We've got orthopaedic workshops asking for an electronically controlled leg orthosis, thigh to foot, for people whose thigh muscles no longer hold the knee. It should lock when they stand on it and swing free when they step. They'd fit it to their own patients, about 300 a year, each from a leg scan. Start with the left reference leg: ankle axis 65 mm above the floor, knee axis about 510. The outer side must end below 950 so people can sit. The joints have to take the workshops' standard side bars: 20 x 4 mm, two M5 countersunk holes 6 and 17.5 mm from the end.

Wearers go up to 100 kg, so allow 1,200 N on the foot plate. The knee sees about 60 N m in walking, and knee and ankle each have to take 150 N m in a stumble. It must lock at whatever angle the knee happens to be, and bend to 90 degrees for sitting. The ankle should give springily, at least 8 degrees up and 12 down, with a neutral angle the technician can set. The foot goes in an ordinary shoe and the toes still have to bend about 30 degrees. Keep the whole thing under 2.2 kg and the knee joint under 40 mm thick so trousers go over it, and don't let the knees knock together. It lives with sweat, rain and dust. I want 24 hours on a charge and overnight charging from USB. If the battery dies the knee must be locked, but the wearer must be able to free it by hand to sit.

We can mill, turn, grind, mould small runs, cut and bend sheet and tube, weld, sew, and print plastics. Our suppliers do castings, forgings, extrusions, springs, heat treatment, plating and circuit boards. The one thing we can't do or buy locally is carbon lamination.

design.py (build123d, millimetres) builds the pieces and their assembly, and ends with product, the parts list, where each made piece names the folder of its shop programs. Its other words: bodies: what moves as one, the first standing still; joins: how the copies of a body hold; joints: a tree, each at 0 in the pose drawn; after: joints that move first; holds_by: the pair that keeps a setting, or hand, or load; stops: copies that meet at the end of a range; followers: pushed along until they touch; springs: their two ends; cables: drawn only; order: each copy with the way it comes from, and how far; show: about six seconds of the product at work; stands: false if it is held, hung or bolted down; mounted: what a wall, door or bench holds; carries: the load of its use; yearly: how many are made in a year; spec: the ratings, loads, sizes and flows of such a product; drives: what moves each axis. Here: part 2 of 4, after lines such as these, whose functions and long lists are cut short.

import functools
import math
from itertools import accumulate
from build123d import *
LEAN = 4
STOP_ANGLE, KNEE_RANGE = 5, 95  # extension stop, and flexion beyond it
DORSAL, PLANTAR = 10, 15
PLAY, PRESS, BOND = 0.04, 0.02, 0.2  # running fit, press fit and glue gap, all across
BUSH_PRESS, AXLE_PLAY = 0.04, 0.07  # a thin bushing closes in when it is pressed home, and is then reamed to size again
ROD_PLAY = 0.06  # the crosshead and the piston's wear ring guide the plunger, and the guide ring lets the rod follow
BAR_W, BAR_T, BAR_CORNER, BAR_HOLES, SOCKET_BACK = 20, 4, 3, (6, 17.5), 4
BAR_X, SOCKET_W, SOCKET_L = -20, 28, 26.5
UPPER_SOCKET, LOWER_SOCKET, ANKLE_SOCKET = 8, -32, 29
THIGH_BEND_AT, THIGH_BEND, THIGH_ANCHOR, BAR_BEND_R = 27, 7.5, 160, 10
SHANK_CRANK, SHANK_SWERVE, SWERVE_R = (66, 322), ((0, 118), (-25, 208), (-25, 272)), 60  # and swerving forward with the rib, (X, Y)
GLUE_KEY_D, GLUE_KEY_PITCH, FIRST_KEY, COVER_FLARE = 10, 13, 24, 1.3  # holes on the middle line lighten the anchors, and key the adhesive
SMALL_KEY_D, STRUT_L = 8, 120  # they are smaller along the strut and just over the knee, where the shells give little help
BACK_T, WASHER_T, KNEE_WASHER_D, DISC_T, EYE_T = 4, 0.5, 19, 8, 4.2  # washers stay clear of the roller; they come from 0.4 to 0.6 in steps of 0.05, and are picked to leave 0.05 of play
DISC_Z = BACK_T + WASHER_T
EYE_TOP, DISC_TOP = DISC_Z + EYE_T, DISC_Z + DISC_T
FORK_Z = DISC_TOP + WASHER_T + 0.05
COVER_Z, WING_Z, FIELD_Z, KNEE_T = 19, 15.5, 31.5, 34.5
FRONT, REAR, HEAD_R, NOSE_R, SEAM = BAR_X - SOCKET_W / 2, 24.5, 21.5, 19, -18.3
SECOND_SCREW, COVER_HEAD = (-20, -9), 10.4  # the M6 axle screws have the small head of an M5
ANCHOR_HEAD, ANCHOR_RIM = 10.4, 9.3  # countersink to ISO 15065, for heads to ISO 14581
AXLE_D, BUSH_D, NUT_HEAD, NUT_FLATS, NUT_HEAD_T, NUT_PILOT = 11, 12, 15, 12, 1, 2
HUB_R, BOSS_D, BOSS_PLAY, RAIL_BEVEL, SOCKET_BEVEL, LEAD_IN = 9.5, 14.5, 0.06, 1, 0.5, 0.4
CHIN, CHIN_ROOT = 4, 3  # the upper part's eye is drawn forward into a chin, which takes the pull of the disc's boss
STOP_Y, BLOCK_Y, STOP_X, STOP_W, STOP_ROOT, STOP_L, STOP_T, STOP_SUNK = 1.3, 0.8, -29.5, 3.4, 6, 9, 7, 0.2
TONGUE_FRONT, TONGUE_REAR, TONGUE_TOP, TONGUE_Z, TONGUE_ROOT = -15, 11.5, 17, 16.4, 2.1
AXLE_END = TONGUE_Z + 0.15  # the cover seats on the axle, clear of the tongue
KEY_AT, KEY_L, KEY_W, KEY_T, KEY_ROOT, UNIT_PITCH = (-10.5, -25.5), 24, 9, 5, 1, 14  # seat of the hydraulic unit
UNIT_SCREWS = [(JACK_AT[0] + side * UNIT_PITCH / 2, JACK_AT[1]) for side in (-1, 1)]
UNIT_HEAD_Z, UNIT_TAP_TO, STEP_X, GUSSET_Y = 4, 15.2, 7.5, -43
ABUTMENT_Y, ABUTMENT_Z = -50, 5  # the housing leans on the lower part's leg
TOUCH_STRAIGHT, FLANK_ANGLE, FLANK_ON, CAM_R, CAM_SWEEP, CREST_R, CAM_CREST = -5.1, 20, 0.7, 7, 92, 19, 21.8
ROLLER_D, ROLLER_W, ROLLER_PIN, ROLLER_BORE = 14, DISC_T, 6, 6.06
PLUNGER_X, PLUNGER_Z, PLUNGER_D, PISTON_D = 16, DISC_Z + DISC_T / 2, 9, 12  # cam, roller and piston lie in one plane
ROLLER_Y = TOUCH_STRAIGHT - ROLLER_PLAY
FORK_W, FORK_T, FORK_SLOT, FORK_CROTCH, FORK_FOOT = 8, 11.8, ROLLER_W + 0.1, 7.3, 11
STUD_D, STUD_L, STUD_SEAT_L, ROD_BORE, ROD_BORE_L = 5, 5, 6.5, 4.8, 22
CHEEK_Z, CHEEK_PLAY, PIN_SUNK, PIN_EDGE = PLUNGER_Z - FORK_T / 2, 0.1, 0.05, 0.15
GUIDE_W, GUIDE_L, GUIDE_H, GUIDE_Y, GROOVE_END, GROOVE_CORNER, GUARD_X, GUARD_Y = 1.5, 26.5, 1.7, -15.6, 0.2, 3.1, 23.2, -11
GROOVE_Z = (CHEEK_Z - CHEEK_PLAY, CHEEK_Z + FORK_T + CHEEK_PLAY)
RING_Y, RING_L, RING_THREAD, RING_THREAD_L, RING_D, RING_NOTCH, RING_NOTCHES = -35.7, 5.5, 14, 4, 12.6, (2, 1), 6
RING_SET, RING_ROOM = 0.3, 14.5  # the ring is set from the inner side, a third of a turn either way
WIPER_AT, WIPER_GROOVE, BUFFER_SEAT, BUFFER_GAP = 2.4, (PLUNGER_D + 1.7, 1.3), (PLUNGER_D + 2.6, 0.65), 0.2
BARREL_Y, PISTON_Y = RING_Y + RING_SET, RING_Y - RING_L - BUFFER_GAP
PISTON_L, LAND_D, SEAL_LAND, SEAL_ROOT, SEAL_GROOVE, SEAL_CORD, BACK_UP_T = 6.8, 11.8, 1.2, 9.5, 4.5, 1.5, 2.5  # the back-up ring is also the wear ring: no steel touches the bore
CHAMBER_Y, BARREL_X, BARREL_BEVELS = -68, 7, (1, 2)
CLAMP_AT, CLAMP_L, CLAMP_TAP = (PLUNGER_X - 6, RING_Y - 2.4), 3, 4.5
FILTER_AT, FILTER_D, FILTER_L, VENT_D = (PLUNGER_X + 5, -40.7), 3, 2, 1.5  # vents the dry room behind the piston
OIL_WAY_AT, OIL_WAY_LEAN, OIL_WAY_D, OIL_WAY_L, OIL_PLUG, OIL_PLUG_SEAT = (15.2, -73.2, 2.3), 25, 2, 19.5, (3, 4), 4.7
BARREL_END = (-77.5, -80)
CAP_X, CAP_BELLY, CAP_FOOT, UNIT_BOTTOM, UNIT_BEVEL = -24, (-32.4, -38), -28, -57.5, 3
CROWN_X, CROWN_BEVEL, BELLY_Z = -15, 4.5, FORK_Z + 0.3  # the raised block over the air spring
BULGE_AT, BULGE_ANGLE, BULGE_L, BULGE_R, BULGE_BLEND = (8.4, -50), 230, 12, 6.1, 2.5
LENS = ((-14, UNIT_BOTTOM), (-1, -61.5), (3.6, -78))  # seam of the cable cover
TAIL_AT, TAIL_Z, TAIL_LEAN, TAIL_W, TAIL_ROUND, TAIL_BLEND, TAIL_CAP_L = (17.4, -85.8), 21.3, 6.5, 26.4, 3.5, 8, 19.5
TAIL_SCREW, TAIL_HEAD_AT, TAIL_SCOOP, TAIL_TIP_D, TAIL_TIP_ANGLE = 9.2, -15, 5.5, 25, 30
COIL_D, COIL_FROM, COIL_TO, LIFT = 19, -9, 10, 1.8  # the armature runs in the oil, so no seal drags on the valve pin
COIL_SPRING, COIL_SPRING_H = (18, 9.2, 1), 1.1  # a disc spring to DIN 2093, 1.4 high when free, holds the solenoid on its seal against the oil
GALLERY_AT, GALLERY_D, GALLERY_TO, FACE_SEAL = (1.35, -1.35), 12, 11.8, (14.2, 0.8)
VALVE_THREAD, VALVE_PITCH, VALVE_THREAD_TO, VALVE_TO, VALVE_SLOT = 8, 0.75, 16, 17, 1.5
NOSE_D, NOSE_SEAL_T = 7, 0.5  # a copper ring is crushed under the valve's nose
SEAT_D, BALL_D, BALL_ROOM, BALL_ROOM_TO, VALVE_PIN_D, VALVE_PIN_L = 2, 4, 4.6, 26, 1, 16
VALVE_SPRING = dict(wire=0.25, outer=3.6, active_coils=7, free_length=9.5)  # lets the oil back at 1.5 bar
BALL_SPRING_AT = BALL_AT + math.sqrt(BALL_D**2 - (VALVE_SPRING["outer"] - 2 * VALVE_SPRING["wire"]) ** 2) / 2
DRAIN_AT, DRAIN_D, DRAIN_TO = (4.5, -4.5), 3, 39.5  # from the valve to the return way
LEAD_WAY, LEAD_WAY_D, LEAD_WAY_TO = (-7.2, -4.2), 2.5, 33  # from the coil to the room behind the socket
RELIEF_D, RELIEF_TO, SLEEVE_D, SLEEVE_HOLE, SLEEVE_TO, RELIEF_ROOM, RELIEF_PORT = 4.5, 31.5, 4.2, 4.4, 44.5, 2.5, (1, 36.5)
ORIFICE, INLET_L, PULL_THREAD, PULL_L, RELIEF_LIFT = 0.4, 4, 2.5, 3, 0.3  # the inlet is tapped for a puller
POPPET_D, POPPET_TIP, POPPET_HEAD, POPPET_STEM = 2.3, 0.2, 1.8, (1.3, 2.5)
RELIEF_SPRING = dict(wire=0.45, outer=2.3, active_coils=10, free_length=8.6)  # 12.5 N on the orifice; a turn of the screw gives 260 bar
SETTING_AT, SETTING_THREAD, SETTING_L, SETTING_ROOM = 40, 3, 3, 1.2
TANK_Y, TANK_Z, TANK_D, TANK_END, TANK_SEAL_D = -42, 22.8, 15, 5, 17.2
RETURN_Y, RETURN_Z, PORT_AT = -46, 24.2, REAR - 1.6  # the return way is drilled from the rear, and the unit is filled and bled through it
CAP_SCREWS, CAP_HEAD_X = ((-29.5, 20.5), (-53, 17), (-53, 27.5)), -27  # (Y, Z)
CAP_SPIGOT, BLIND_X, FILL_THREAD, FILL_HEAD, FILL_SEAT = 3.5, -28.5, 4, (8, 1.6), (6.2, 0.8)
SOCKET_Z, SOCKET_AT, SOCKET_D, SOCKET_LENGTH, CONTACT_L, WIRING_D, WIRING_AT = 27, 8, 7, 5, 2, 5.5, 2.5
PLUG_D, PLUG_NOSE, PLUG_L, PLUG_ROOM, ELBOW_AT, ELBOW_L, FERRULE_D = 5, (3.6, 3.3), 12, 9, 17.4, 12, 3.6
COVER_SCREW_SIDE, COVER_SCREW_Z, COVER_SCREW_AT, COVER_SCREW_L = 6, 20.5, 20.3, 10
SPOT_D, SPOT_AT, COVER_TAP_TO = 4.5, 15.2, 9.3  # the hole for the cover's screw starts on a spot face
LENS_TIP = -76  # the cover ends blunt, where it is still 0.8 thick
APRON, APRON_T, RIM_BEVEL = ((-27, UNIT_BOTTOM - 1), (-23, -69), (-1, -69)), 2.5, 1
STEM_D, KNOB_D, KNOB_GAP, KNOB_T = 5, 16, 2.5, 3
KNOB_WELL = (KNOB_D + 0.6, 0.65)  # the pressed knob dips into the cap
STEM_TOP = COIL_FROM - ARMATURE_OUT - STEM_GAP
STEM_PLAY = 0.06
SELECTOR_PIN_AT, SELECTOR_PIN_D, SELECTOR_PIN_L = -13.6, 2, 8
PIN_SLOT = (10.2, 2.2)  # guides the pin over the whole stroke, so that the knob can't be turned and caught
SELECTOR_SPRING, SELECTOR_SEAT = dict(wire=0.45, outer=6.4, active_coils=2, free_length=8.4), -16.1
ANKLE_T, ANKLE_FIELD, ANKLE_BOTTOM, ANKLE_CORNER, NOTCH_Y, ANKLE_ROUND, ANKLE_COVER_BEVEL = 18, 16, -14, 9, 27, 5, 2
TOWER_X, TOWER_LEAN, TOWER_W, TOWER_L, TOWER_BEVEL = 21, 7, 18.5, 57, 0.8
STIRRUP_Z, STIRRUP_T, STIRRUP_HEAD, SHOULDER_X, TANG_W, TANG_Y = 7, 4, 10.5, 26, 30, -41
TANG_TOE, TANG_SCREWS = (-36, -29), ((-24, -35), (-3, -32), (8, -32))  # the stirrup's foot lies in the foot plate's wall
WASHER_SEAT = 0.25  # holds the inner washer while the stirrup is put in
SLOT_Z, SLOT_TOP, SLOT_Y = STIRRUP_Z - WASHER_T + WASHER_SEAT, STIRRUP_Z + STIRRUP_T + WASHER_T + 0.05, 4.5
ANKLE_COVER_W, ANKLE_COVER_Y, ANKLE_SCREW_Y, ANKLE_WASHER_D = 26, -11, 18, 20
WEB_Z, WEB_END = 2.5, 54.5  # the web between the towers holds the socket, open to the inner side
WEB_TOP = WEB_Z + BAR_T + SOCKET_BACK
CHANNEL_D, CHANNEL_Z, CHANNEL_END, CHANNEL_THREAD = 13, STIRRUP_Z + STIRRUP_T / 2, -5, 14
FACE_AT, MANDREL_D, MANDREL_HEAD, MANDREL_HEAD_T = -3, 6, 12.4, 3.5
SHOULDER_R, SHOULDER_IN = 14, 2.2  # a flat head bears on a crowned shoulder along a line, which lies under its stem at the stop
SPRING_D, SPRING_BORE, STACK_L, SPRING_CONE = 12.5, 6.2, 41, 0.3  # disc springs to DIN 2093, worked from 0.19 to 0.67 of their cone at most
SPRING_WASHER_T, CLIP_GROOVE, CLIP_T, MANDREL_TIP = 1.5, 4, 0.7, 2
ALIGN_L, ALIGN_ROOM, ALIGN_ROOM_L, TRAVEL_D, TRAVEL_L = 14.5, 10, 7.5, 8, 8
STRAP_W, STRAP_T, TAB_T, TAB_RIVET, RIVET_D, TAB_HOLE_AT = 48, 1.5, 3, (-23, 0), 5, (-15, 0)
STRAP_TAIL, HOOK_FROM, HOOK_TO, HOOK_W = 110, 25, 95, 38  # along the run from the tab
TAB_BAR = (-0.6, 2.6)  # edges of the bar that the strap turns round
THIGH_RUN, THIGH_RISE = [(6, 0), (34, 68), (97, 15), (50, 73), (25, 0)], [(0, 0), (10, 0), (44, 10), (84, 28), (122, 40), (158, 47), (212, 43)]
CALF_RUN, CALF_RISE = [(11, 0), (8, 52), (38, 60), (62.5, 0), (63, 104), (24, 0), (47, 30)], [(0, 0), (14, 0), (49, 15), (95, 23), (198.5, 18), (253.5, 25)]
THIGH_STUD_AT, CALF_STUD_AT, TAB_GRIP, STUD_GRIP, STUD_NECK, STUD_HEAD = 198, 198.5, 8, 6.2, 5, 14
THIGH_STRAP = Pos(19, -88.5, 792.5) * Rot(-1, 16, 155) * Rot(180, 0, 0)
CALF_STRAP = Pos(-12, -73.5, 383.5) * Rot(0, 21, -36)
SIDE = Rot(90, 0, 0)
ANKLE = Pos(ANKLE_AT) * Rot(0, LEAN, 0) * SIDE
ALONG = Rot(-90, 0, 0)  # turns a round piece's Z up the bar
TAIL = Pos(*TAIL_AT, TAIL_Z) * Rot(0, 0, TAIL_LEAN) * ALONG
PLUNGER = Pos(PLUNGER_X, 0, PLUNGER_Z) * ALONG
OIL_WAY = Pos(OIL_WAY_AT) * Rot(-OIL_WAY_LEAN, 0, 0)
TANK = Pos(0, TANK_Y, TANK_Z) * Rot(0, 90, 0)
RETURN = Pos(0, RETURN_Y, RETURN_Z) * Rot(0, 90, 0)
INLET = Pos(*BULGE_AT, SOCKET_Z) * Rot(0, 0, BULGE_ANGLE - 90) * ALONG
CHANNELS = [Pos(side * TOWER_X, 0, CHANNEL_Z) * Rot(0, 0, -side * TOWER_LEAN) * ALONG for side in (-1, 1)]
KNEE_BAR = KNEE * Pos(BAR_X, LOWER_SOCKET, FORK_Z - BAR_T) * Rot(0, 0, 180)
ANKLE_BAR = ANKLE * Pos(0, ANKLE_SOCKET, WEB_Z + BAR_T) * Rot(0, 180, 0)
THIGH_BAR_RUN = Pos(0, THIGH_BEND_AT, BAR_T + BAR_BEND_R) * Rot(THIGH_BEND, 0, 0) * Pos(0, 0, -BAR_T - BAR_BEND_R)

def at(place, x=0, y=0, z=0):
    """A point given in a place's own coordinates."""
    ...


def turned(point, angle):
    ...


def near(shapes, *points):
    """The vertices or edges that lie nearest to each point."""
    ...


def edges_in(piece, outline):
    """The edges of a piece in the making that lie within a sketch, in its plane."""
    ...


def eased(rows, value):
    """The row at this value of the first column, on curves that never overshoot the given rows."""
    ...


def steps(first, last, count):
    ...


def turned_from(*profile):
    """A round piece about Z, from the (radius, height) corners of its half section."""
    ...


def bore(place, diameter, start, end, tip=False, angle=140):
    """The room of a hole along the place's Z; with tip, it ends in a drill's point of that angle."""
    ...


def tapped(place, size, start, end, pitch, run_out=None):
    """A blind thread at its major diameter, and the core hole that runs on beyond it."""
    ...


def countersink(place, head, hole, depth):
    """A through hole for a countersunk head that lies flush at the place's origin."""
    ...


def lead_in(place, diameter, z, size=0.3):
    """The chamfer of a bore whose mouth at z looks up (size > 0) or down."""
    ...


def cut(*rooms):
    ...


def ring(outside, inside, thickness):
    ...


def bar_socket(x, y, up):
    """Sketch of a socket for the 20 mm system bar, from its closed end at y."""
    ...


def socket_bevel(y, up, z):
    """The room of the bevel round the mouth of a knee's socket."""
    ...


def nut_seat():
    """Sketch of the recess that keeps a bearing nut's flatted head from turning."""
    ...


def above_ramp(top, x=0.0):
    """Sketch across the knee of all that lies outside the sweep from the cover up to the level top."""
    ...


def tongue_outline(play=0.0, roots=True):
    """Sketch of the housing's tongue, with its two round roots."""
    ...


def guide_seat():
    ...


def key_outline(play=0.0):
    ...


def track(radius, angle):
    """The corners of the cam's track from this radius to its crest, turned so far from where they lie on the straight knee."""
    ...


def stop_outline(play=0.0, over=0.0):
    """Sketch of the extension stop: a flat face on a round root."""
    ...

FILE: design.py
def make_upper_part():
    top, back = UPPER_SOCKET + SOCKET_L, BAR_X + SOCKET_W / 2
    nose, root = (turned((x, STOP_Y), STOP_ANGLE) for x in (FRONT, 0))
    neck = (back, math.sqrt(HUB_R**2 - back**2))
    with BuildPart() as upper:
        with BuildSketch(Plane.XY.offset(DISC_Z)) as outline:
            with Locations((-CHIN / 2, 0)):
                SlotCenterToCenter(CHIN, 2 * HUB_R)
            split(bisect_by=Plane.XZ.offset(-STOP_Y))
            Polygon((FRONT, nose[1]), root, (back, 5), (back, top), (FRONT, top), align=None)
            Circle(HUB_R)
            fillet(near(outline.vertices(), (FRONT, top), (back, top), (FRONT, nose[1])), 2)
            fillet(near(outline.vertices(), neck), 1.6)
            fillet(near(outline.vertices(), (-HUB_R - CHIN, 0)), CHIN_ROOT)
        extrude(amount=DISC_T)
        with BuildSketch(Plane.XY.offset(EYE_TOP)):  # seat of the stop disc
            Circle(HUB_R + 0.1)
            with Locations((back, 0)):
                Rectangle(12, 2 * (neck[1] + 3), align=(Align.MIN, Align.CENTER))
            with Locations((back - 1.6, 0)):
                Rectangle(12, neck[1] + 1.5, align=(Align.MIN, Align.MIN))
        extrude(amount=DISC_T, mode=Mode.SUBTRACT)
        with BuildSketch(Plane.XZ):  # bevels along both rails
            with Locations((FRONT, DISC_TOP), (back, DISC_TOP)):
                RegularPolygon(RAIL_BEVEL, 4)
        extrude(amount=top, both=True, mode=Mode.SUBTRACT)
        extrude(Pos(Z=DISC_Z + SOCKET_BACK) * bar_socket(BAR_X, UPPER_SOCKET, 1), amount=BAR_T, mode=Mode.SUBTRACT)
        cut(socket_bevel(UPPER_SOCKET, 1, DISC_TOP))
        cut(bore(Pos(), BOSS_D, 0, FORK_Z), lead_in(Pos(), BOSS_D, EYE_TOP), *[bore(Pos(BAR_X, UPPER_SOCKET + y), 5, 0, FORK_Z) for y in BAR_HOLES])
    return upper.part


def make_stop_disc():
    """A cam whose lobe the upper part pushes; the track has the disc's full width, and reaches down round the eye."""
    back, rim_r = BAR_X + SOCKET_W / 2, HUB_R + 0.15  # the flank is ground; with no cam grinder, the arcs are milled to size and polished hard
    lobe = (back, math.sqrt(CAM_CREST**2 - back**2))
    with BuildPart() as disc:
        for z, height, radius, side, roots in ((EYE_TOP, DISC_T - EYE_T, HUB_R, -1, (1.1, 1.1)), (DISC_Z, EYE_T, rim_r, 1, (1.8, 0.4))):  # the hub, then the rim round the eye
            root, (toe, flank, nose, crest) = (back, math.sqrt(radius**2 - back**2)), track(radius, STOP_ANGLE)
            with BuildSketch(Plane.XY.offset(z)) as outline:
                with BuildLine():
                    Line(toe, flank)
                    RadiusArc(flank, nose, -CAM_R)
                    RadiusArc(nose, crest, -CREST_R)
                    RadiusArc(crest, lobe, -CAM_CREST)
                    Line(lobe, root)
                    ThreePointArc(root, (0, side * radius), toe)
                make_face()
                for corner, size in zip((lobe, root, toe), (1, *roots)):
                    fillet(near(outline.vertices(), corner), size)
            extrude(amount=height)
        boss = (BOSS_D - BOSS_PLAY) / 2  # a slip fit in the eye, so that only the bushing closes in on the axle
        add(turned_from((0, DISC_Z), (boss - 0.3, DISC_Z), (boss, DISC_Z + 0.3), (boss, EYE_TOP), (0, EYE_TOP)))
        cut(bore(Pos(), BUSH_D, 0, FORK_Z), lead_in(Pos(), BUSH_D, DISC_TOP))
    return disc.part


def bushing(length):
    inside, outside = AXLE_D / 2, (BUSH_D + BUSH_PRESS) / 2
    return turned_from((inside, 0), (outside - 0.15, 0), (outside, 0.4), (outside, length), (inside, length))


def make_knee_bushing():
    return bushing(DISC_T)


def make_ankle_bushing():
    return bushing(STIRRUP_T)


def bearing_nut(length):
    """The axle: tapped M6 through, with a flatted head."""
    shank = (AXLE_D - AXLE_PLAY) / 2
    with BuildPart() as nut:
        add(turned_from((3, 0), (NUT_HEAD / 2, 0), (NUT_HEAD / 2, NUT_HEAD_T), (shank, NUT_HEAD_T), (shank, length - 0.3), (shank - 0.3, length), (3, length)))
        Box(NUT_FLATS, 20, 40, mode=Mode.INTERSECT)
    return nut.part


def make_knee_bearing_nut():
    return bearing_nut(AXLE_END)


def make_ankle_bearing_nut():
    return bearing_nut(SLOT_TOP + NUT_PILOT)


def make_knee_washer():
    return ring(KNEE_WASHER_D, AXLE_D + 0.2, WASHER_T)


def make_ankle_washer():
    return ring(ANKLE_WASHER_D, AXLE_D + 0.2, WASHER_T)


def make_extension_stop():
    with BuildPart() as stop:
        extrude(Pos(Z=FORK_Z - STOP_T) * stop_outline(PRESS), amount=STOP_T - STOP_SUNK)
        split(bisect_by=Plane.XZ.offset(STOP_L - STOP_Y - 0.6), keep=Keep.BOTTOM)  # a flat lets the air out of the seat
    return stop.part


def make_guide_piece():
    with BuildPart() as guide:
        with BuildSketch():
            SlotOverall(GUIDE_L, GUIDE_W, rotation=90)
        extrude(amount=GUIDE_H)
    return guide.part


# ================================================================ Hydraulic unit
def tail_section():
    """Sketch across the tail: a square with bevelled corners."""
    with BuildSketch(mode=Mode.PRIVATE) as section:
        Rectangle(TAIL_W, TAIL_W)
        chamfer(section.vertices(), UNIT_BEVEL)
    return section.sketch


TAIL_SCREWS = [(x * TAIL_SCREW, y * TAIL_SCREW) for x in (-1, 1) for y in (-1, 1)]
DIAGONAL = ((-17, UNIT_BOTTOM), (2.6, -72))


@functools.cache
def unit_skin():
    """The outside of front cap, housing and cable cover as one."""
    tail_front, rise = tuple(at(TAIL, -TAIL_W / 2, 0, 3))[:2], KNEE_T - FIELD_Z
    with BuildPart() as crown:
        with BuildSketch(Plane.XY.offset(WING_Z)):
            Polygon((FRONT, SEAM), (FRONT, UNIT_BOTTOM), (CROWN_X + CROWN_BEVEL + 1.5, UNIT_BOTTOM), (CROWN_X + CROWN_BEVEL + 1.5, SEAM), align=None)
        extrude(amount=KNEE_T - WING_Z)
        extrude(above_ramp(KNEE_T), amount=50, both=True, mode=Mode.SUBTRACT)
        extrude(above_ramp(KNEE_T, CROWN_X), amount=8, dir=(CROWN_BEVEL, 0, -rise), mode=Mode.SUBTRACT)
        with BuildSketch(Plane.YZ):
            Polygon((UNIT_BOTTOM, FIELD_Z), (UNIT_BOTTOM + 2 * CROWN_BEVEL, KNEE_T + rise), (UNIT_BOTTOM, KNEE_T + rise), align=None)
        extrude(amount=50, both=True, mode=Mode.SUBTRACT)
    with BuildPart() as tail:
        with BuildSketch(Plane.XY.offset(TAIL_Z - TAIL_W / 2)):
            with Locations(Pos(TAIL_AT) * Rot(0, 0, TAIL_LEAN) * Pos(0, TAIL_ROUND - 10)):
                SlotCenterToCenter(20, TAIL_W, rotation=90)
        extrude(amount=TAIL_W)
        chamfer(tail.edges().group_by(Axis.Z)[0] + tail.edges().group_by(Axis.Z)[-1], UNIT_BEVEL)
        split(bisect_by=Plane(TAIL))
    with BuildPart() as blend:  # the rear edge and its bevel sweep out into the tail
        end, reach = at(TAIL, z=TAIL_ROUND), TAIL_W / 2 + TAIL_BLEND
        sweep = math.acos((REAR + TAIL_BLEND - end.X) / reach)
        centre = (REAR + TAIL_BLEND, end.Y + reach * math.sin(sweep), 0)
        with BuildSketch(Plane.XZ.offset(-centre[1])):
            Polygon((REAR - UNIT_BEVEL - 1, WING_Z), (REAR, WING_Z), (REAR, FIELD_Z - UNIT_BEVEL), (REAR - UNIT_BEVEL, FIELD_Z), (REAR - UNIT_BEVEL - 1, FIELD_Z), align=None)
        revolve(axis=Axis(centre, (0, 0, 1)), revolution_arc=math.degrees(sweep) - 1)
    with BuildPart() as skin:
        with BuildSketch(Plane.XY.offset(WING_Z)) as field:
            Polygon((FRONT, SEAM), (FRONT, UNIT_BOTTOM), DIAGONAL[0], DIAGONAL[1], (tail_front[0] + 0.2, tail_front[1]), (REAR, tail_front[1]), (REAR, SEAM), align=None)
            fillet(near(field.vertices(), DIAGONAL[1]), 6)
        extrude(amount=FIELD_Z - WING_Z)
        extrude(above_ramp(FIELD_Z), amount=50, both=True, mode=Mode.SUBTRACT)
        extrude(above_ramp(FIELD_Z, REAR - UNIT_BEVEL), amount=8, dir=(1, 0, -1), mode=Mode.SUBTRACT)
        add([crown.part, blend.part, tail.part])
        with BuildSketch(Plane.XY.offset(BELLY_Z)):  # belly under the air spring
            Polygon((FRONT, SEAM), (FRONT, UNIT_BOTTOM), (REAR, UNIT_BOTTOM), (REAR, SEAM), align=None)
        extrude(amount=WING_Z - BELLY_Z)
        radius = (BULGE_R**2 + rise**2) / (2 * rise)
        with BuildPart(mode=Mode.PRIVATE) as bulge:  # over the cable socket
            with BuildSketch():
                SlotCenterToCenter(BULGE_L, 2 * radius)
                split(bisect_by=Plane.XZ)
            revolve(axis=Axis.X)
        place = Pos(*BULGE_AT, KNEE_T - radius) * Rot(0, 0, BULGE_ANGLE) * Pos(BULGE_L / 2, 0) * Rot(-90, 0, 0)
        add(split(place * bulge.part, Plane.XY.offset(FIELD_Z - 0.5), mode=Mode.PRIVATE))
        fillet(skin.edges(Select.NEW), BULGE_BLEND)
    return skin.part


def lens(gap=0.0):
    """Sketch of the corner that the cable cover takes from the unit."""
    with BuildSketch(mode=Mode.PRIVATE) as corner:
        with BuildLine():
            ThreePointArc(LENS)
            Polyline(LENS[2], (LENS[0][0] - 12, LENS[2][1]), (LENS[0][0] - 12, UNIT_BOTTOM - 1), (LENS[0][0] - 4, UNIT_BOTTOM - 1), LENS[0])
        make_face()
        if gap:
            offset(amount=-gap)
    return corner.sketch


def housing_blank():
    """The housing's outside."""
    leg_x, mouth, tail_z = BAR_X + SOCKET_W / 2 + PLAY / 2, OIL_WAY.position, TAIL_Z - TAIL_W / 2
    slope = math.tan(math.radians(OIL_WAY_LEAN))
    with BuildPart() as housing:
        add(unit_skin())
        split(bisect_by=Plane.YZ.offset(CAP_X))
        extrude(lens(), amount=40, mode=Mode.SUBTRACT)
        with BuildSketch(Plane.XY.offset(FORK_Z)):  # pad, key and tongue
            Polygon((CAP_X, SEAM), (CAP_X, LOWER_SOCKET), (REAR, LOWER_SOCKET), (REAR, SEAM), align=None)
        extrude(amount=WING_Z - FORK_Z)
        extrude(Pos(Z=FORK_Z) * key_outline(-PLAY), amount=-KEY_T)
        fillet(edges_in(housing, Pos(Z=FORK_Z) * key_outline()), KEY_ROOT)
        extrude(Pos(Z=FORK_Z) * tongue_outline(), amount=TONGUE_Z - FORK_Z)
        with BuildSketch(Plane.XZ.offset(-BARREL_Y)) as barrel:
            Polygon((BARREL_X, 0), (REAR, 0), (REAR, WING_Z), (BARREL_X, WING_Z), align=None)
            for x, size in zip((BARREL_X, REAR), BARREL_BEVELS):
                chamfer(near(barrel.vertices(), (x, 0)), size)
        extrude(amount=BARREL_Y - BARREL_END[1])
        with BuildSketch(Plane.XY.offset(ABUTMENT_Z)) as abutment:
            Polygon((leg_x, ABUTMENT_Y), (leg_x, UNIT_BOTTOM), (BARREL_X, UNIT_BOTTOM), (BARREL_X, UNIT_BOTTOM - 2), (BARREL_X + 1, UNIT_BOTTOM - 2),
                    (BARREL_X + 1, ABUTMENT_Y + 2), (BARREL_X, ABUTMENT_Y + 2), (BARREL_X, ABUTMENT_Y), align=None)
            fillet(near(abutment.vertices(), (BARREL_X, ABUTMENT_Y), (BARREL_X, UNIT_BOTTOM)), 1.6)
            fillet(abutment.vertices().group_by(Axis.X)[0], 0.5)
        extrude(amount=WING_Z - ABUTMENT_Z)
        with BuildSketch(Plane.XZ):  # it leads in over the lower part's leg
            with Locations((leg_x, ABUTMENT_Z)):
                RegularPolygon(2 * LEAD_IN, 4)
        extrude(amount=-UNIT_BOTTOM, mode=Mode.SUBTRACT)
        with BuildSketch(Plane.YZ):
            Polygon((mouth.Y + mouth.Z / slope, 0), (BARREL_END[0], mouth.Z + (mouth.Y - BARREL_END[0]) * slope), (BARREL_END[1], tail_z), (-90, tail_z), (-90, 0), align=None)
        extrude(amount=40, mode=Mode.SUBTRACT)
    return housing.part


RING_TAP_TO = RING_Y - RING_THREAD_L - RING_SET
RING_CORE_TO = RING_Y - RING_L - RING_SET
BORE_FROM = RING_CORE_TO - (RING_THREAD - 1 - PISTON_D) / 2 / math.tan(math.radians(30))  # the seal is led in over a cone
VALVE_FLOOR = VALVE_TO + NOSE_SEAL_T
COVER_SCREW = INLET * Pos(-COVER_SCREW_SIDE, SOCKET_Z - COVER_SCREW_Z)

def make_housing():
    core, valve_core = (RING_THREAD - 1) / 2, (VALVE_THREAD - VALVE_PITCH) / 2
    with BuildPart() as housing:
        add(housing_blank())
        cut(bore(Pos(), AXLE_D, FORK_Z, TONGUE_Z), lead_in(Pos(), AXLE_D, FORK_Z, -0.3), bore(PLUNGER, RING_ROOM, TONGUE_TOP, BARREL_Y))
        extrude(Pos(Z=FORK_Z) * guide_seat(), amount=GROOVE_Z[1] - FORK_Z, mode=Mode.SUBTRACT)
        cut(PLUNGER * turned_from((0, SEAM), (RING_THREAD / 2, SEAM), (RING_THREAD / 2, RING_TAP_TO), (core, RING_TAP_TO), (core, RING_CORE_TO), (PISTON_D / 2, BORE_FROM), (PISTON_D / 2, CHAMBER_Y), (0, CHAMBER_Y)))
        cut(bore(OIL_WAY, OIL_WAY_D, 0, OIL_WAY_L, tip=True), bore(OIL_WAY, OIL_PLUG[0], 0, OIL_PLUG_SEAT))
        cut(tapped(Pos(CLAMP_AT), 3, 0, CLAMP_TAP, 0.5), bore(Pos(FILTER_AT), FILTER_D, 0, FILTER_L), bore(Pos(FILTER_AT), VENT_D, 0, PLUNGER_Z - 3))
        cut(bore(TAIL, COIL_D + 0.2, 0, COIL_TO), bore(TAIL * Pos(GALLERY_AT), FACE_SEAL[0], COIL_TO, COIL_TO + FACE_SEAL[1]), bore(TAIL * Pos(GALLERY_AT), GALLERY_D, COIL_TO, GALLERY_TO))
        cut(TAIL * turned_from((0, COIL_TO), (VALVE_THREAD / 2, COIL_TO), (VALVE_THREAD / 2, VALVE_THREAD_TO), (valve_core, VALVE_THREAD_TO), (valve_core, VALVE_FLOOR), (0, VALVE_FLOOR)))
        cut(bore(TAIL, BALL_ROOM, VALVE_FLOOR, BALL_ROOM_TO), bore(TAIL, RELIEF_D, BALL_ROOM_TO, RELIEF_TO), bore(TAIL, SLEEVE_HOLE, RELIEF_TO, SLEEVE_TO))
        cut(bore(TAIL * Pos(DRAIN_AT), DRAIN_D, COIL_TO, DRAIN_TO, tip=True))
        cut(bore(TANK, TANK_D, CAP_X, TANK_END), bore(TANK, TANK_SEAL_D, CAP_X, CAP_X + FACE_SEAL[1]))
        cut(tapped(RETURN, FILL_THREAD, REAR, PORT_AT - BLIND_L - 0.5, 0.7, run_out=PORT_AT - BLIND_L - TANK_END))
        cut(bore(RETURN, FILL_HEAD[0] + 0.5, REAR, PORT_AT), bore(RETURN, FILL_SEAT[0], REAR, PORT_AT - FILL_SEAT[1]))
        cut(bore(INLET, WIRING_D, WIRING_AT, SOCKET_AT), bore(INLET, SOCKET_D, SOCKET_AT, 20), bore(INLET, PLUG_ROOM, SOCKET_AT + SOCKET_LENGTH, 20))
        cut(bore(TAIL * Pos(LEAD_WAY), LEAD_WAY_D, COIL_TO, LEAD_WAY_TO, tip=True))
        cut(bore(COVER_SCREW, SPOT_D, COVER_SCREW_AT, SPOT_AT), tapped(COVER_SCREW, 3, SPOT_AT, COVER_TAP_TO, 0.5))
        cut(*[tapped(Pos(p), 4, FORK_Z - KEY_T, UNIT_TAP_TO, 0.7) for p in UNIT_SCREWS])
        cut(*[tapped(TAIL * Pos(p), 2.5, 0, 6, 0.45) for p in TAIL_SCREWS])
        cut(*[tapped(Pos(0, *p) * Rot(0, 90, 0), 2.5, CAP_X, CAP_X + 6, 0.45) for p in CAP_SCREWS])
    return housing.part


def make_front_cap():
    with BuildPart() as cap:
        with BuildSketch(Plane.XY.offset(BELLY_Z)):
            with BuildLine():
                ThreePointArc((FRONT + 0.5, SEAM), CAP_BELLY, (CAP_FOOT, UNIT_BOTTOM))
                Polyline((CAP_FOOT, UNIT_BOTTOM), (CAP_X, UNIT_BOTTOM), (CAP_X, SEAM), (FRONT + 0.5, SEAM))
            make_face()
        extrude(amount=KNEE_T - BELLY_Z)
        extrude(above_ramp(KNEE_T), amount=50, both=True, mode=Mode.SUBTRACT)
        front = cap.faces().filter_by(GeomType.CYLINDER).sort_by(Axis.X)[0]
        chamfer([e for e in front.edges() if e.bounding_box().min.Z > COVER_Z], UNIT_BEVEL)
        add(unit_skin(), mode=Mode.INTERSECT)
        spigot = (TANK_D - 0.06) / 2
        add(TANK * turned_from((0, CAP_X), (spigot, CAP_X), (spigot, CAP_X + CAP_SPIGOT - 0.3), (spigot - 0.3, CAP_X + CAP_SPIGOT), (0, CAP_X + CAP_SPIGOT)))
        cut(bore(TANK, FILL_THREAD, FRONT, CAP_X + CAP_SPIGOT), bore(TANK, FILL_HEAD[0] + 0.5, FRONT, BLIND_X), bore(TANK, FILL_SEAT[0], FRONT, BLIND_X + FILL_SEAT[1]))
        for p in CAP_SCREWS:
            cut(bore(Pos(0, *p) * Rot(0, 90, 0), 2.7, FRONT, CAP_X), bore(Pos(0, *p) * Rot(0, 90, 0), 4.8, FRONT - 1, CAP_HEAD_X))
    return cap.part


PIN_WAY = Pos(Z=SELECTOR_PIN_AT) * ALONG
COIL_SPRING_AT = COIL_FROM - COIL_SPRING_H


def make_tail_cap():
    end = -TAIL_CAP_L
    with BuildPart() as cap:
        extrude(tail_section(), amount=end)
        chamfer(cap.edges().group_by(Axis.Z)[0], UNIT_BEVEL)
        add(turned_from((0, end), (TAIL_TIP_D / 2, end), (TAIL_TIP_D / 2 + TAIL_CAP_L * math.tan(math.radians(TAIL_TIP_ANGLE)), 0), (0, 0)), mode=Mode.INTERSECT)
        cut(bore(Pos(), COIL_D + 0.2, 0, COIL_FROM - 0.3), bore(Pos(), COIL_SPRING[0] + 0.2, 0, COIL_SPRING_AT))
        with BuildSketch(Plane.XY.offset(COIL_FROM)):  # the selector's pin rests on this slot's floor
            SlotOverall(*PIN_SLOT, rotation=90)
        extrude(amount=SELECTOR_PIN_AT - SELECTOR_PIN_D / 2 - COIL_FROM, mode=Mode.SUBTRACT)
        cut(bore(Pos(), STEM_D, 0, end), bore(Pos(), SELECTOR_SPRING["outer"] + 0.6, end, SELECTOR_SEAT), bore(Pos(), KNOB_WELL[0], end, end + KNOB_WELL[1]))
        cut(bore(PIN_WAY, SELECTOR_PIN_D + 2 * BOND, SELECTOR_PIN_L / 2 + BOND, TAIL_W))  # the selector's pin is pressed in from the inner side
        for p in TAIL_SCREWS:
            cut(bore(Pos(p), 2.7, 0, end), bore(Pos(p), TAIL_SCOOP, end, TAIL_HEAD_AT))
    return cap.part


KNOB_AT = -TAIL_CAP_L + KNOB_WELL[1] - KNOB_GAP


def make_selector():
    stem, under = (STEM_D - STEM_PLAY) / 2, KNOB_AT - KNOB_T
    with BuildPart() as selector:
        add(turned_from((0, STEM_TOP), (stem - 0.4, STEM_TOP), (stem, STEM_TOP - 0.4), (stem, KNOB_AT), (KNOB_D / 2, KNOB_AT), (KNOB_D / 2, under + 0.5), (KNOB_D / 2 - 0.5, under), (0, under)))
        cut(bore(Pos(0, 0, SELECTOR_PIN_AT) * Rot(90, 0, 0), SELECTOR_PIN_D - PRESS, -5, 5))
    return selector.part


def make_cable_cover():
    slant = math.degrees(math.atan2(DIAGONAL[1][1] - DIAGONAL[0][1], DIAGONAL[1][0] - DIAGONAL[0][0]))
    with BuildPart() as cover:
        add(unit_skin())
        extrude(lens(0.15), amount=40, mode=Mode.INTERSECT)
        split(bisect_by=Plane.XZ.offset(0.15 - UNIT_BOTTOM))
        split(bisect_by=Plane.XZ.offset(-LENS_TIP), keep=Keep.BOTTOM)
        with BuildSketch(Plane(Pos(*DIAGONAL[0], FIELD_Z) * Rot(0, 0, slant) * Rot(0, 90, 0))):  # bevelled rim
            RegularPolygon(RIM_BEVEL, 4)
        extrude(amount=math.dist(*DIAGONAL), mode=Mode.SUBTRACT)
        with BuildSketch(Plane.XY.offset(WING_Z)) as apron:  # lies over the cable's hole in the shell
            Polygon(*APRON, (DIAGONAL[0][0] + 2, UNIT_BOTTOM - 1), align=None)
            fillet(near(apron.vertices(), APRON[1]), 1.5)
        extrude(amount=APRON_T)
        with BuildSketch(Plane.YZ):
            with Locations((APRON[1][1], WING_Z + APRON_T)):
                RegularPolygon(RIM_BEVEL, 4)
        extrude(amount=APRON[0][0], mode=Mode.SUBTRACT)
        with BuildSketch(Plane.XY.offset(WING_Z)):  # room for the angled plug, which the cover keeps in its socket
            with Locations(Pos(CABLE_DROP) * Rot(0, 0, BULGE_ANGLE) * Pos(PLUG_D / 2 + 0.25, 0)):
                Rectangle(10, PLUG_D + 0.5, align=(Align.MAX, Align.CENTER))
        extrude(amount=SOCKET_Z + PLUG_D / 2 + 0.25 - WING_Z, mode=Mode.SUBTRACT)
        cut(bore(COVER_SCREW, 3.3, 5, 30), bore(COVER_SCREW, 6, COVER_SCREW_AT, 30))
    return cover.part


CABLE_DROP = tuple(at(INLET, z=ELBOW_AT))[:2]


def make_plunger():
    """Rod and piston in one; the fork's seat is drilled on down the rod to lighten it."""
    top, rod, piston, end = ROLLER_Y - FORK_FOOT, (PLUNGER_D - ROD_PLAY) / 2, LAND_D / 2, PISTON_Y - PISTON_L
    with BuildPart() as plunger:
        add(turned_from((0, top), (rod - 0.3, top), (rod, top - 0.8), (rod, PISTON_Y), (piston, PISTON_Y), (piston, end + 0.3), (piston - 0.3, end), (0, end)))
        cut(Pos(Z=PISTON_Y - SEAL_LAND - SEAL_GROOVE) * ring(2 * PISTON_D, SEAL_ROOT, SEAL_GROOVE), bore(Pos(), STUD_D, top, top - STUD_SEAT_L), bore(Pos(), ROD_BORE, top, top - ROD_BORE_L, tip=True))
    return plunger.part


def make_roller_fork(stock=0.0):
    """Drawn about the roller's axis, with Z up the plunger; the straight backs of its cheeks slide on the guide pieces. stock is left on them for grinding."""
    stud, half, back = (STUD_D + PRESS) / 2, FORK_W / 2, FORK_W / 2 + stock
    with BuildPart() as fork:
        with BuildSketch(Plane.XZ.offset(CHEEK_Z - PLUNGER_Z)) as cheek:
            with BuildLine():
                Polyline((-half, 0), (-half, -FORK_FOOT), (back, -FORK_FOOT), (back, half), (0, half))
                RadiusArc((0, half), (-half, 0), -half)
            make_face()
            fillet(near(cheek.vertices(), (back, half)), 1.5)
        extrude(amount=FORK_T, dir=(0, -1, 0))
        with BuildSketch(Plane.YZ):
            with Locations((0, -FORK_CROTCH)):
                RectangleRounded(FORK_SLOT, 20, 0.2, align=(Align.CENTER, Align.MIN))
        extrude(amount=FORK_W, both=True, mode=Mode.SUBTRACT)
        add(turned_from((0, -FORK_FOOT), (stud, -FORK_FOOT), (stud, -FORK_FOOT - STUD_L + 0.3), (stud - 0.3, -FORK_FOOT - STUD_L), (0, -FORK_FOOT - STUD_L)))
        cut(bore(SIDE, ROLLER_PIN - PRESS / 2, -FORK_T, FORK_T))
    return fork.part


def make_roller():
    return ring(ROLLER_D, ROLLER_BORE, ROLLER_W)


def make_roller_pin():
    """Ground to length, so that it ends inside the fork and bears over the whole of both cheeks."""
    radius, length = ROLLER_PIN / 2, FORK_T - 2 * PIN_SUNK
    return turned_from((0, 0), (radius - PIN_EDGE, 0), (radius, PIN_EDGE), (radius, length - PIN_EDGE), (radius - PIN_EDGE, length), (0, length))


def make_guide_ring():
    """Drawn from its top face down. The piston rests on the buffer in its foot, so its depth sets the roller's play."""
    hole, spigot, thread = PLUNGER_D / 2, RING_D / 2, RING_THREAD / 2
    with BuildPart() as guide:
        add(turned_from((hole, 0), (thread - 0.6, 0), (thread, -0.6), (thread, -RING_THREAD_L), (spigot, -RING_THREAD_L), (spigot, -RING_L), (hole, -RING_L)))
        cut(bore(Pos(Z=-WIPER_AT), WIPER_GROOVE[0], -WIPER_GROOVE[1] / 2, WIPER_GROOVE[1] / 2), bore(Pos(Z=-RING_L), BUFFER_SEAT[0], 0, BUFFER_SEAT[1]))
        with PolarLocations(thread, RING_NOTCHES):
            Box(thread, RING_NOTCH[0], 2 * RING_NOTCH[1], mode=Mode.SUBTRACT)
    return guide.part


def make_valve_body():
    """Drawn along the tail: a slotted screw whose ground bore and nose are the ball's seat."""
    nose, crest, shoulder = NOSE_D / 2, VALVE_THREAD / 2, VALVE_THREAD_TO - 0.2
    with BuildPart() as valve:
        add(turned_from((SEAT_D / 2, VALVE_TO), (nose, VALVE_TO), (nose, shoulder), (crest, shoulder), (crest, GALLERY_TO), (SEAT_D / 2, GALLERY_TO)))
        with Locations((0, 0, GALLERY_TO)):
            Box(2 * VALVE_THREAD, VALVE_SLOT, 2 * VALVE_SLOT, mode=Mode.SUBTRACT)
    return valve.part


def make_relief_seat():
    """Drawn along the tail: the cartridge's body, which the locked oil presses on to the floor of its hole."""
    seat, sleeve, (port, port_at) = (RELIEF_D + PRESS) / 2, SLEEVE_D / 2, RELIEF_PORT
    with BuildPart() as body:
        add(turned_from((ORIFICE / 2, BALL_ROOM_TO), (seat, BALL_ROOM_TO), (seat, RELIEF_TO - 0.7), (sleeve, RELIEF_TO), (sleeve, SLEEVE_TO), (ORIFICE / 2, SLEEVE_TO)))
        cut(tapped(Pos(), PULL_THREAD, BALL_ROOM_TO, BALL_ROOM_TO + PULL_L, 0.45, run_out=INLET_L - PULL_L))
        cut(bore(Pos(), RELIEF_ROOM, RELIEF_TO, SLEEVE_TO), bore(Pos(), SETTING_THREAD, SETTING_AT - SETTING_ROOM, SLEEVE_TO), bore(Pos(Z=port_at) * SIDE, port, -SLEEVE_D, SLEEVE_D))
    return body.part


POPPET_AT = RELIEF_TO - (ORIFICE - POPPET_TIP) / 2


def make_relief_poppet():
    """Drawn along the tail: a cone of 90 degrees, and a stem in the spring."""
    head, stem, back = POPPET_D / 2, POPPET_STEM[0] / 2, RELIEF_TO + POPPET_HEAD
    return turned_from((0, POPPET_AT), (POPPET_TIP / 2, POPPET_AT), (head, POPPET_AT + head - POPPET_TIP / 2), (head, back), (stem, back), (stem, back + POPPET_STEM[1]), (0, back + POPPET_STEM[1]))


def coil_spring(spring, length):
    return ring(spring["outer"], spring["outer"] - 2 * spring["wire"], length)


def make_valve_spring():
    return coil_spring(VALVE_SPRING, BALL_ROOM_TO - BALL_SPRING_AT)


def make_relief_spring():
    return coil_spring(RELIEF_SPRING, SETTING_AT - RELIEF_TO - POPPET_HEAD)


def make_selector_spring():
    return coil_spring(SELECTOR_SPRING, SELECTOR_SEAT - KNOB_AT)


# ================================================================ Anchors
def anchor_holes(place=Pos()):
    return [countersink(place * Pos(0, y, BAR_T), ANCHOR_HEAD, 5.3, BAR_T) for y in BAR_HOLES]


# The shank's anchor is drawn about the ankle's pivot; its inner face is the one that lies toward the leg
LOW_END, HIGH_END = ANKLE.inverse() * ANKLE_BAR, ANKLE.inverse() * KNEE_BAR
CRANK_RISE, CRANK_RUN = HIGH_END.position.Z - WEB_Z, SHANK_CRANK[1] - SHANK_CRANK[0]
CRANK = math.atan2(CRANK_RISE, CRANK_RUN)
CRANK_L = math.hypot(CRANK_RISE, CRANK_RUN)
CRANK_IN, CRANK_OUT = (radius * math.tan(CRANK / 2) for radius in (BAR_BEND_R + BAR_T, BAR_BEND_R))  # what each bend takes from the inner face
SLANT = Pos(0, SHANK_CRANK[0], WEB_Z) * Rot(math.degrees(CRANK), 0, 0)
THIGH_KEYS = [((0, y), GLUE_KEY_D if k else SMALL_KEY_D) for k, y in enumerate(range(2 * GLUE_KEY_PITCH, THIGH_ANCHOR - GLUE_KEY_D, GLUE_KEY_PITCH))]
HIGH_KEYS = [(HIGH_END.position.X, SHANK_CRANK[1] + k * GLUE_KEY_PITCH) for k in (1, 2, 3)]


def swerve():
    """The middle line of the shank anchor's slanted leg, in that leg's plane."""
    corners = [(x, (y - SHANK_CRANK[0]) / math.cos(CRANK)) for x, y in SHANK_SWERVE]
    with BuildLine(mode=Mode.PRIVATE) as middle:
        FilletPolyline((0, CRANK_IN), *corners, (HIGH_END.position.X, CRANK_L - SWERVE_R / 5), (HIGH_END.position.X, CRANK_L - CRANK_OUT), radius=SWERVE_R)
    return middle.wire()


def slant_keys():
    """Place and diameter of each hole in the slanted leg."""
    middle = swerve()
    return [(tuple(middle @ (along / middle.length))[:2], SMALL_KEY_D if along < STRUT_L else GLUE_KEY_D) for along in range(FIRST_KEY, int(middle.length) - GLUE_KEY_D, GLUE_KEY_PITCH)]


def make_shank_anchor():
    width, (low, high), (x, top, z) = BAR_W - BOND, SHANK_CRANK, HIGH_END.position
    with BuildPart() as anchor:
        for level, middle, end, bend, keys in ((WEB_Z, 0, ANKLE_SOCKET, low - CRANK_IN, []), (z, x, top, high + CRANK_OUT, HIGH_KEYS)):
            with BuildSketch(Plane.XY.offset(level)) as end_leg:
                with Locations((middle, (end + bend) / 2)):
                    Rectangle(width, abs(end - bend))
                fillet(near(end_leg.vertices(), (middle - width / 2, end), (middle + width / 2, end)), BAR_CORNER + 0.2)
            extrude(amount=BAR_T)
            cut(*[bore(Pos(*p, level), GLUE_KEY_D, 0, BAR_T) for p in keys])
        with BuildSketch(Plane(SLANT)):
            trace(swerve(), line_width=width)
            for spot, diameter in slant_keys():
                with Locations(spot):
                    Circle(diameter / 2, mode=Mode.SUBTRACT)
        extrude(amount=BAR_T)
        for middle, y, level, centre in ((0, low - CRANK_IN, WEB_Z, BAR_T + BAR_BEND_R), (x, high + CRANK_OUT, z, -BAR_BEND_R)):
            with BuildSketch(Plane.XZ.offset(-y)):
                with Locations((middle, level)):
                    Rectangle(width, BAR_T, align=(Align.CENTER, Align.MIN))
            revolve(axis=Axis((0, y, level + centre), (1, 0, 0)), revolution_arc=math.degrees(CRANK))
        cut(*anchor_holes(LOW_END), *anchor_holes(HIGH_END))
    return anchor.part


def along_anchor(section, first, last):
    """A body that follows the shank's anchor between two heights; section gives its corners at a height, across from the middle and out from the inner face."""
    middle, (low, high), top = SLANT * swerve(), SHANK_CRANK, HIGH_END.position
    stations = [Vector(0, first, WEB_Z), Vector(0, low, WEB_Z), *[middle @ u for u in steps(0, 1, 25)[1:-1]], Vector(top.X, high, top.Z), Vector(top.X, last, top.Z)]
    kept = [p for k, p in enumerate(stations) if first <= p.Y <= last and (k in (0, len(stations) - 1) or (p - stations[k - 1]).get_angle(stations[k + 1] - p) > 0.1)]
    return ANKLE * Solid.make_loft([Wire.make_polygon([p + Vector(across, 0, out) for across, out in section(p.Y)]) for p in kept], ruled=True)


def make_thigh_anchor():
    """Bent outward above the socket to follow the thigh."""
    width = BAR_W - BOND
    with BuildPart() as anchor:
        for place, start, end in ((Pos(), 0, THIGH_BEND_AT), (THIGH_BAR_RUN, THIGH_ANCHOR, 0)):
            with BuildSketch(Plane(place)) as leg_outline:
                with Locations((0, (start + end) / 2)):
                    Rectangle(width, abs(end - start))
                fillet(near(leg_outline.vertices(), (-width / 2, start), (width / 2, start)), BAR_CORNER + 0.2)
            extrude(amount=BAR_T)
        with BuildSketch(Plane.XZ.offset(-THIGH_BEND_AT)):
            Rectangle(width, BAR_T, align=(Align.CENTER, Align.MIN))
        revolve(axis=Axis((0, THIGH_BEND_AT, BAR_T + BAR_BEND_R), (1, 0, 0)), revolution_arc=THIGH_BEND)
        cut(*anchor_holes(), *[bore(THIGH_BAR_RUN * Pos(p), d, 0, BAR_T) for p, d in THIGH_KEYS])
    return anchor.part


# ================================================================ Ankle
def tower_point(across, along, side=1):
    x, y = turned((across, along), -TOWER_LEAN)
    return side * (TOWER_X + x), y


def ankle_cover_outline(play=0.0, over=0.0):
    with BuildSketch(mode=Mode.PRIVATE) as outline:
        with Locations((0, ANKLE_COVER_Y - play / 2)):
            Rectangle(ANKLE_COVER_W + play, NOTCH_Y - ANKLE_COVER_Y + play / 2 + over, align=(Align.CENTER, Align.MIN))
        fillet(outline.vertices().group_by(Axis.Y)[0], 7 + play / 2)
    return outline.sketch


def notch_half(y):
    x0, y0 = tower_point(-TOWER_W / 2, 0)
    return x0 + (y - y0) * math.tan(math.radians(TOWER_LEAN))


def notch_outline():
    """Sketch of the room between the towers, which the strut's tongue fills."""
    top = TOWER_L + 3
    with BuildSketch(mode=Mode.PRIVATE) as notch:
        Polygon((-notch_half(top), top), (-notch_half(NOTCH_Y), NOTCH_Y), (notch_half(NOTCH_Y), NOTCH_Y), (notch_half(top), top), align=None)
        fillet(notch.vertices().group_by(Axis.Y)[0], 2.2)
    return notch.sketch


def make_ankle_body():
    half = TOWER_W / 2
    foot = tower_point(half, ANKLE_BOTTOM + 1)[0]
    with BuildPart() as body:
        with BuildSketch() as outline:
            rise = [(foot, ANKLE_BOTTOM), tower_point(half, TOWER_L), tower_point(-half, TOWER_L), (notch_half(WEB_END), WEB_END)]
            Polygon(*rise, *[(-x, y) for x, y in rise[::-1]], align=None)
            fillet(outline.vertices().group_by(Axis.Y)[0], ANKLE_CORNER)
            fillet(near(outline.vertices(), rise[-1], (-rise[-1][0], WEB_END)), 2.2)
        extrude(amount=ANKLE_T)
        flanks = [e for z in (0, -1) for e in body.edges().group_by(Axis.Z)[z] if e.center().Y < TOWER_L / 2]
        fillet(flanks, ANKLE_ROUND)
        with BuildSketch(Plane.XY.offset(ANKLE_FIELD)):  # the field between the towers lies lower, with bevelled sides
            Polygon(*[tower_point(-half, y, side) for y, side in ((-25, 1), (70, 1), (70, -1), (-25, -1))], align=None)
        extrude(amount=ANKLE_T - ANKLE_FIELD + 0.5, taper=-45, mode=Mode.SUBTRACT)
        for channel in CHANNELS:
            chamfer(body.faces().sort_by_distance(at(channel, z=TOWER_L))[0].edges(), TOWER_BEVEL)
        extrude(Pos(Z=WEB_TOP) * notch_outline(), amount=10, mode=Mode.SUBTRACT)
        extrude(notch_outline(), amount=WEB_Z, mode=Mode.SUBTRACT)
        extrude(Pos(Z=WEB_Z) * bar_socket(0, ANKLE_SOCKET, 1), amount=BAR_T, mode=Mode.SUBTRACT)
        extrude(Pos(Z=SLOT_TOP) * ankle_cover_outline(over=3), amount=10, mode=Mode.SUBTRACT)
        with BuildSketch(Plane.XY.offset(SLOT_Z)):  # the stirrup swings in a slot
            with Locations((0, SLOT_Y)):
                Rectangle(80, 30, align=(Align.CENTER, Align.MAX))
            Circle(STIRRUP_HEAD + 0.5)
        extrude(amount=SLOT_TOP - SLOT_Z, mode=Mode.SUBTRACT)
        cut(bore(Pos(), ANKLE_WASHER_D + BOND, SLOT_Z, SLOT_Z - WASHER_SEAT))
        for channel in CHANNELS:
            cut(channel * turned_from((0, TOWER_L), (CHANNEL_THREAD / 2, TOWER_L), (CHANNEL_THREAD / 2, ALIGN_AT - 2), (CHANNEL_D / 2, ALIGN_AT - 2), (CHANNEL_D / 2, CHANNEL_END), (0, CHANNEL_END)))
        extrude(nut_seat(), amount=NUT_HEAD_T, mode=Mode.SUBTRACT)
        cut(bore(Pos(), AXLE_D, 0, SLOT_Z), lead_in(Pos(), AXLE_D, NUT_HEAD_T, -0.3), bore(Pos(0, ANKLE_SCREW_Y), 5, 0, SLOT_TOP))
        cut(*[bore(Pos(0, ANKLE_SOCKET + y), 5, WEB_Z, WEB_TOP) for y in BAR_HOLES])
    return body.part


SHOULDER_AT = tower_point(-SHOULDER_IN, FACE_AT - SHOULDER_R)  # centre of the rear shoulder's crown
STACK_AT = FACE_AT + MANDREL_HEAD_T
WASHER_AT = STACK_AT + STACK_L
ALIGN_AT = WASHER_AT + SPRING_WASHER_T
MANDREL_TOP = ALIGN_AT + CLIP_T + MANDREL_TIP
# How far the front and the rear mandrel are pushed in at the ends of the ankle's range
TRAVELS = [turned(SHOULDER_AT, TOWER_LEAN + angle)[1] - turned(SHOULDER_AT, TOWER_LEAN)[1] for angle in (DORSAL, PLANTAR)]


def make_ankle_cover():
    with BuildPart() as cover:
        extrude(Pos(Z=SLOT_TOP) * ankle_cover_outline(-0.1), amount=ANKLE_FIELD - SLOT_TOP)
        chamfer(cover.edges().group_by(Axis.Z)[-1], 0.5)
        with BuildSketch(Plane.YZ):
            with Locations((ANKLE_COVER_Y, ANKLE_FIELD)):
                RegularPolygon(ANKLE_COVER_BEVEL, 4)
        extrude(amount=ANKLE_COVER_W, both=True, mode=Mode.SUBTRACT)
        cut(countersink(Pos(0, 0, ANKLE_FIELD), COVER_HEAD, 6.4, 5), countersink(Pos(0, ANKLE_SCREW_Y, ANKLE_FIELD), COVER_HEAD, 5.3, 5))
        cut(bore(Pos(), AXLE_D, SLOT_TOP, SLOT_TOP + NUT_PILOT), lead_in(Pos(), AXLE_D, SLOT_TOP, -0.3))
    return cover.part

def make_stirrup(stock=0.0):
    """stock is left for grinding on both faces."""
    neck, toe = TANG_W / 2, TANG_TOE
    heel, root = ((x, SHOULDER_AT[1] + math.sqrt(SHOULDER_R**2 - (x - SHOULDER_AT[0]) ** 2)) for x in (SHOULDER_X, STIRRUP_HEAD))
    sole = [(x, TANG_Y / math.cos(math.radians(LEAN)) + x * math.tan(math.radians(LEAN))) for x in (toe[0], neck)]  # level on the floor
    flank = [(neck, -21), (neck + 4, -14), (SHOULDER_X, -11), heel]
    with BuildPart() as stirrup:
        with BuildSketch(Plane.XY.offset(STIRRUP_Z - stock)) as outline:
            with BuildLine():
                Polyline(*[(-x, y) for x, y in flank[::-1]], (-neck, toe[1]), toe, *sole, *flank)
                for side in (-1, 1):
                    RadiusArc((side * heel[0], heel[1]), (side * root[0], root[1]), -side * SHOULDER_R)
                    Line((side * root[0], root[1]), (side * root[0], 0))
                ThreePointArc((STIRRUP_HEAD, 0), (0, STIRRUP_HEAD), (-STIRRUP_HEAD, 0))
            make_face()
            for (x, y), radius in zip((*flank, root), (8, 5, 3, 1, 2.1)):
                fillet(near(outline.vertices(), (x, y), (-x, y)), radius)
            fillet(near(outline.vertices(), (-neck, toe[1]), toe, *sole), 3)
        extrude(amount=STIRRUP_T + 2 * stock)
        cut(bore(Pos(), BUSH_D, 0, 20), lead_in(Pos(), BUSH_D, STIRRUP_Z + STIRRUP_T), *[bore(Pos(p), 5, 0, 20) for p in TANG_SCREWS])
    return stirrup.part


def make_mandrel():
    """Drawn along its channel."""
    head, stem, groove, clip_top = MANDREL_HEAD / 2, MANDREL_D / 2, CLIP_GROOVE / 2, ALIGN_AT + CLIP_T + 0.05
    return turned_from((0, FACE_AT), (head - 0.4, FACE_AT), (head, FACE_AT + 0.4), (head, STACK_AT), (stem, STACK_AT), (stem, ALIGN_AT), (groove, ALIGN_AT), (groove, clip_top), (stem, clip_top),
                       (stem, MANDREL_TOP - 0.4), (stem - 0.4, MANDREL_TOP), (0, MANDREL_TOP))


def make_spring_washer():
    return ring(SPRING_D, SPRING_BORE, SPRING_WASHER_T)


def make_alignment_screw():
    """Sets the ankle's neutral angle; the travel screw is nested in it."""
    outside, room, inside = CHANNEL_THREAD / 2, ALIGN_ROOM / 2, TRAVEL_D / 2
    with BuildPart() as screw:
        add(turned_from((room, 0), (outside - 0.6, 0), (outside, 0.6), (outside, ALIGN_L - 0.6), (outside - 0.6, ALIGN_L), (inside, ALIGN_L), (inside, ALIGN_ROOM_L), (room, ALIGN_ROOM_L)))
        with Locations((0, 0, ALIGN_L)):
            Box(20, 2, 3, mode=Mode.SUBTRACT)
    return screw.part


# ================================================================ Straps, shells and liners
FOLD_R = (TAB_T + STRAP_T) / 2


def strap_place(run, rise, distance):
    """The place on a strap's middle line: X along it, Y toward the leg."""
    place, left = Pos(0, FOLD_R), distance
    for length, angle in run:
        part = min(left, length)
        radius = length / math.radians(angle) if angle else 0
        place *= Pos(0, radius) * Rot(0, 0, angle * part / length) * Pos(0, -radius) if angle else Pos(part, 0)
        left -= part
    return place * Pos(Z=eased(rise, distance)[0])


def layer(run, rise, out, thickness, width, first, last):
    """The lengths of a band that follows a strap's run between two distances, so far outside its middle line."""
    joints = [first, *[s for s in accumulate(length for length, _ in run) if first < s < last], last]
    return [Solid.make_loft([strap_place(run, rise, s) * Pos(0, -out) * Wire.make_rect(thickness, width, Plane.YZ) for s in steps(a, b, 5 + round((b - a) / 3))]) for a, b in zip(joints, joints[1:])]


def strap(run, rise, stud_at):
    """Loop-faced webbing, cut to a curve so that it lies on the leg."""
    with BuildPart() as band:
        with BuildSketch():
            with BuildLine():
                CenterArc((0, 0), FOLD_R, 270, -180)
            trace(line_width=STRAP_T)
        extrude(amount=STRAP_W / 2, both=True)
        for out, end in ((0, sum(length for length, _ in run)), (2 * FOLD_R, STRAP_TAIL)):
            for length in layer(run, rise, out, STRAP_T, STRAP_W, 0, end):
                add(length)
        cut(bore(strap_face(run, rise, stud_at), STUD_NECK + 0.2, -3, 3))
    return band.part


def hook_tape(run, rise):
    """As thick as hooks and loops are when they are closed."""
    with BuildPart() as tape:
        add(layer(run, rise, FOLD_R, TAB_T, HOOK_W, HOOK_FROM, HOOK_TO))
    return tape.part


def strap_face(run, rise, distance):
    """On the strap's outer face, with Z outward."""
    return strap_place(run, rise, distance) * Pos(0, -STRAP_T / 2) * SIDE


def make_thigh_strap():
    return strap(THIGH_RUN, THIGH_RISE, THIGH_STUD_AT)


def make_calf_strap():
    return strap(CALF_RUN, CALF_RISE, CALF_STUD_AT)


TAB_PLACE = Pos(0, TAB_T / 2) * SIDE
TAB_SEAT = TAB_PLACE * Pos(*TAB_RIVET, TAB_T)
THIGH_SEATS = (THIGH_STRAP * TAB_SEAT, THIGH_STRAP * strap_face(THIGH_RUN, THIGH_RISE, THIGH_STUD_AT))
CALF_SEATS = (CALF_STRAP * TAB_SEAT, CALF_STRAP * strap_face(CALF_RUN, CALF_RISE, CALF_STUD_AT))


def make_strap_tab():
    reach, slot = STRAP_W / 2 + 3.5, FOLD_R + STRAP_T / 2 + 0.5
    with BuildPart() as tab:
        with BuildSketch() as outline:
            Polygon((TAB_BAR[1], -reach), (TAB_BAR[1], reach), (-slot - 3, reach), (TAB_RIVET[0] - 10, 0), (-slot - 3, -reach), align=None)
            fillet(outline.vertices().group_by(Axis.X)[0], 6)
            fillet(outline.vertices().group_by(Axis.X)[-1], 2.5)
            with Locations((-slot, 0)):
                RectangleRounded(slot + TAB_BAR[0], STRAP_W + 1.5, 0.7, align=(Align.MIN, Align.CENTER), mode=Mode.SUBTRACT)
            with Locations(TAB_RIVET):
                Circle(RIVET_D / 2 + 0.1, mode=Mode.SUBTRACT)
            with Locations(TAB_HOLE_AT):
                Circle(TAB_T / 2, mode=Mode.SUBTRACT)
        extrude(amount=TAB_T)
    return tab.part


def strap_seats(seats):
    """A boss under the tab and one under the stud, each with a sunk seat for the head on the leg's side."""
    for place, under, grip, hole in zip(seats, (TAB_T, STRAP_T), (TAB_GRIP, STUD_GRIP), (RIVET_D + 0.2, 3.3)):
        add(bore(place, STUD_HEAD, -under, -grip - 1))
        cut(bore(place, STUD_HEAD - 3, 0, -under), bore(place, hole, 0, -grip), bore(place, 2 * hole - 0.5, -grip, -grip - 12))
    cut(bore(seats[1], STUD_NECK + 0.2, 0, 2 - STUD_GRIP))
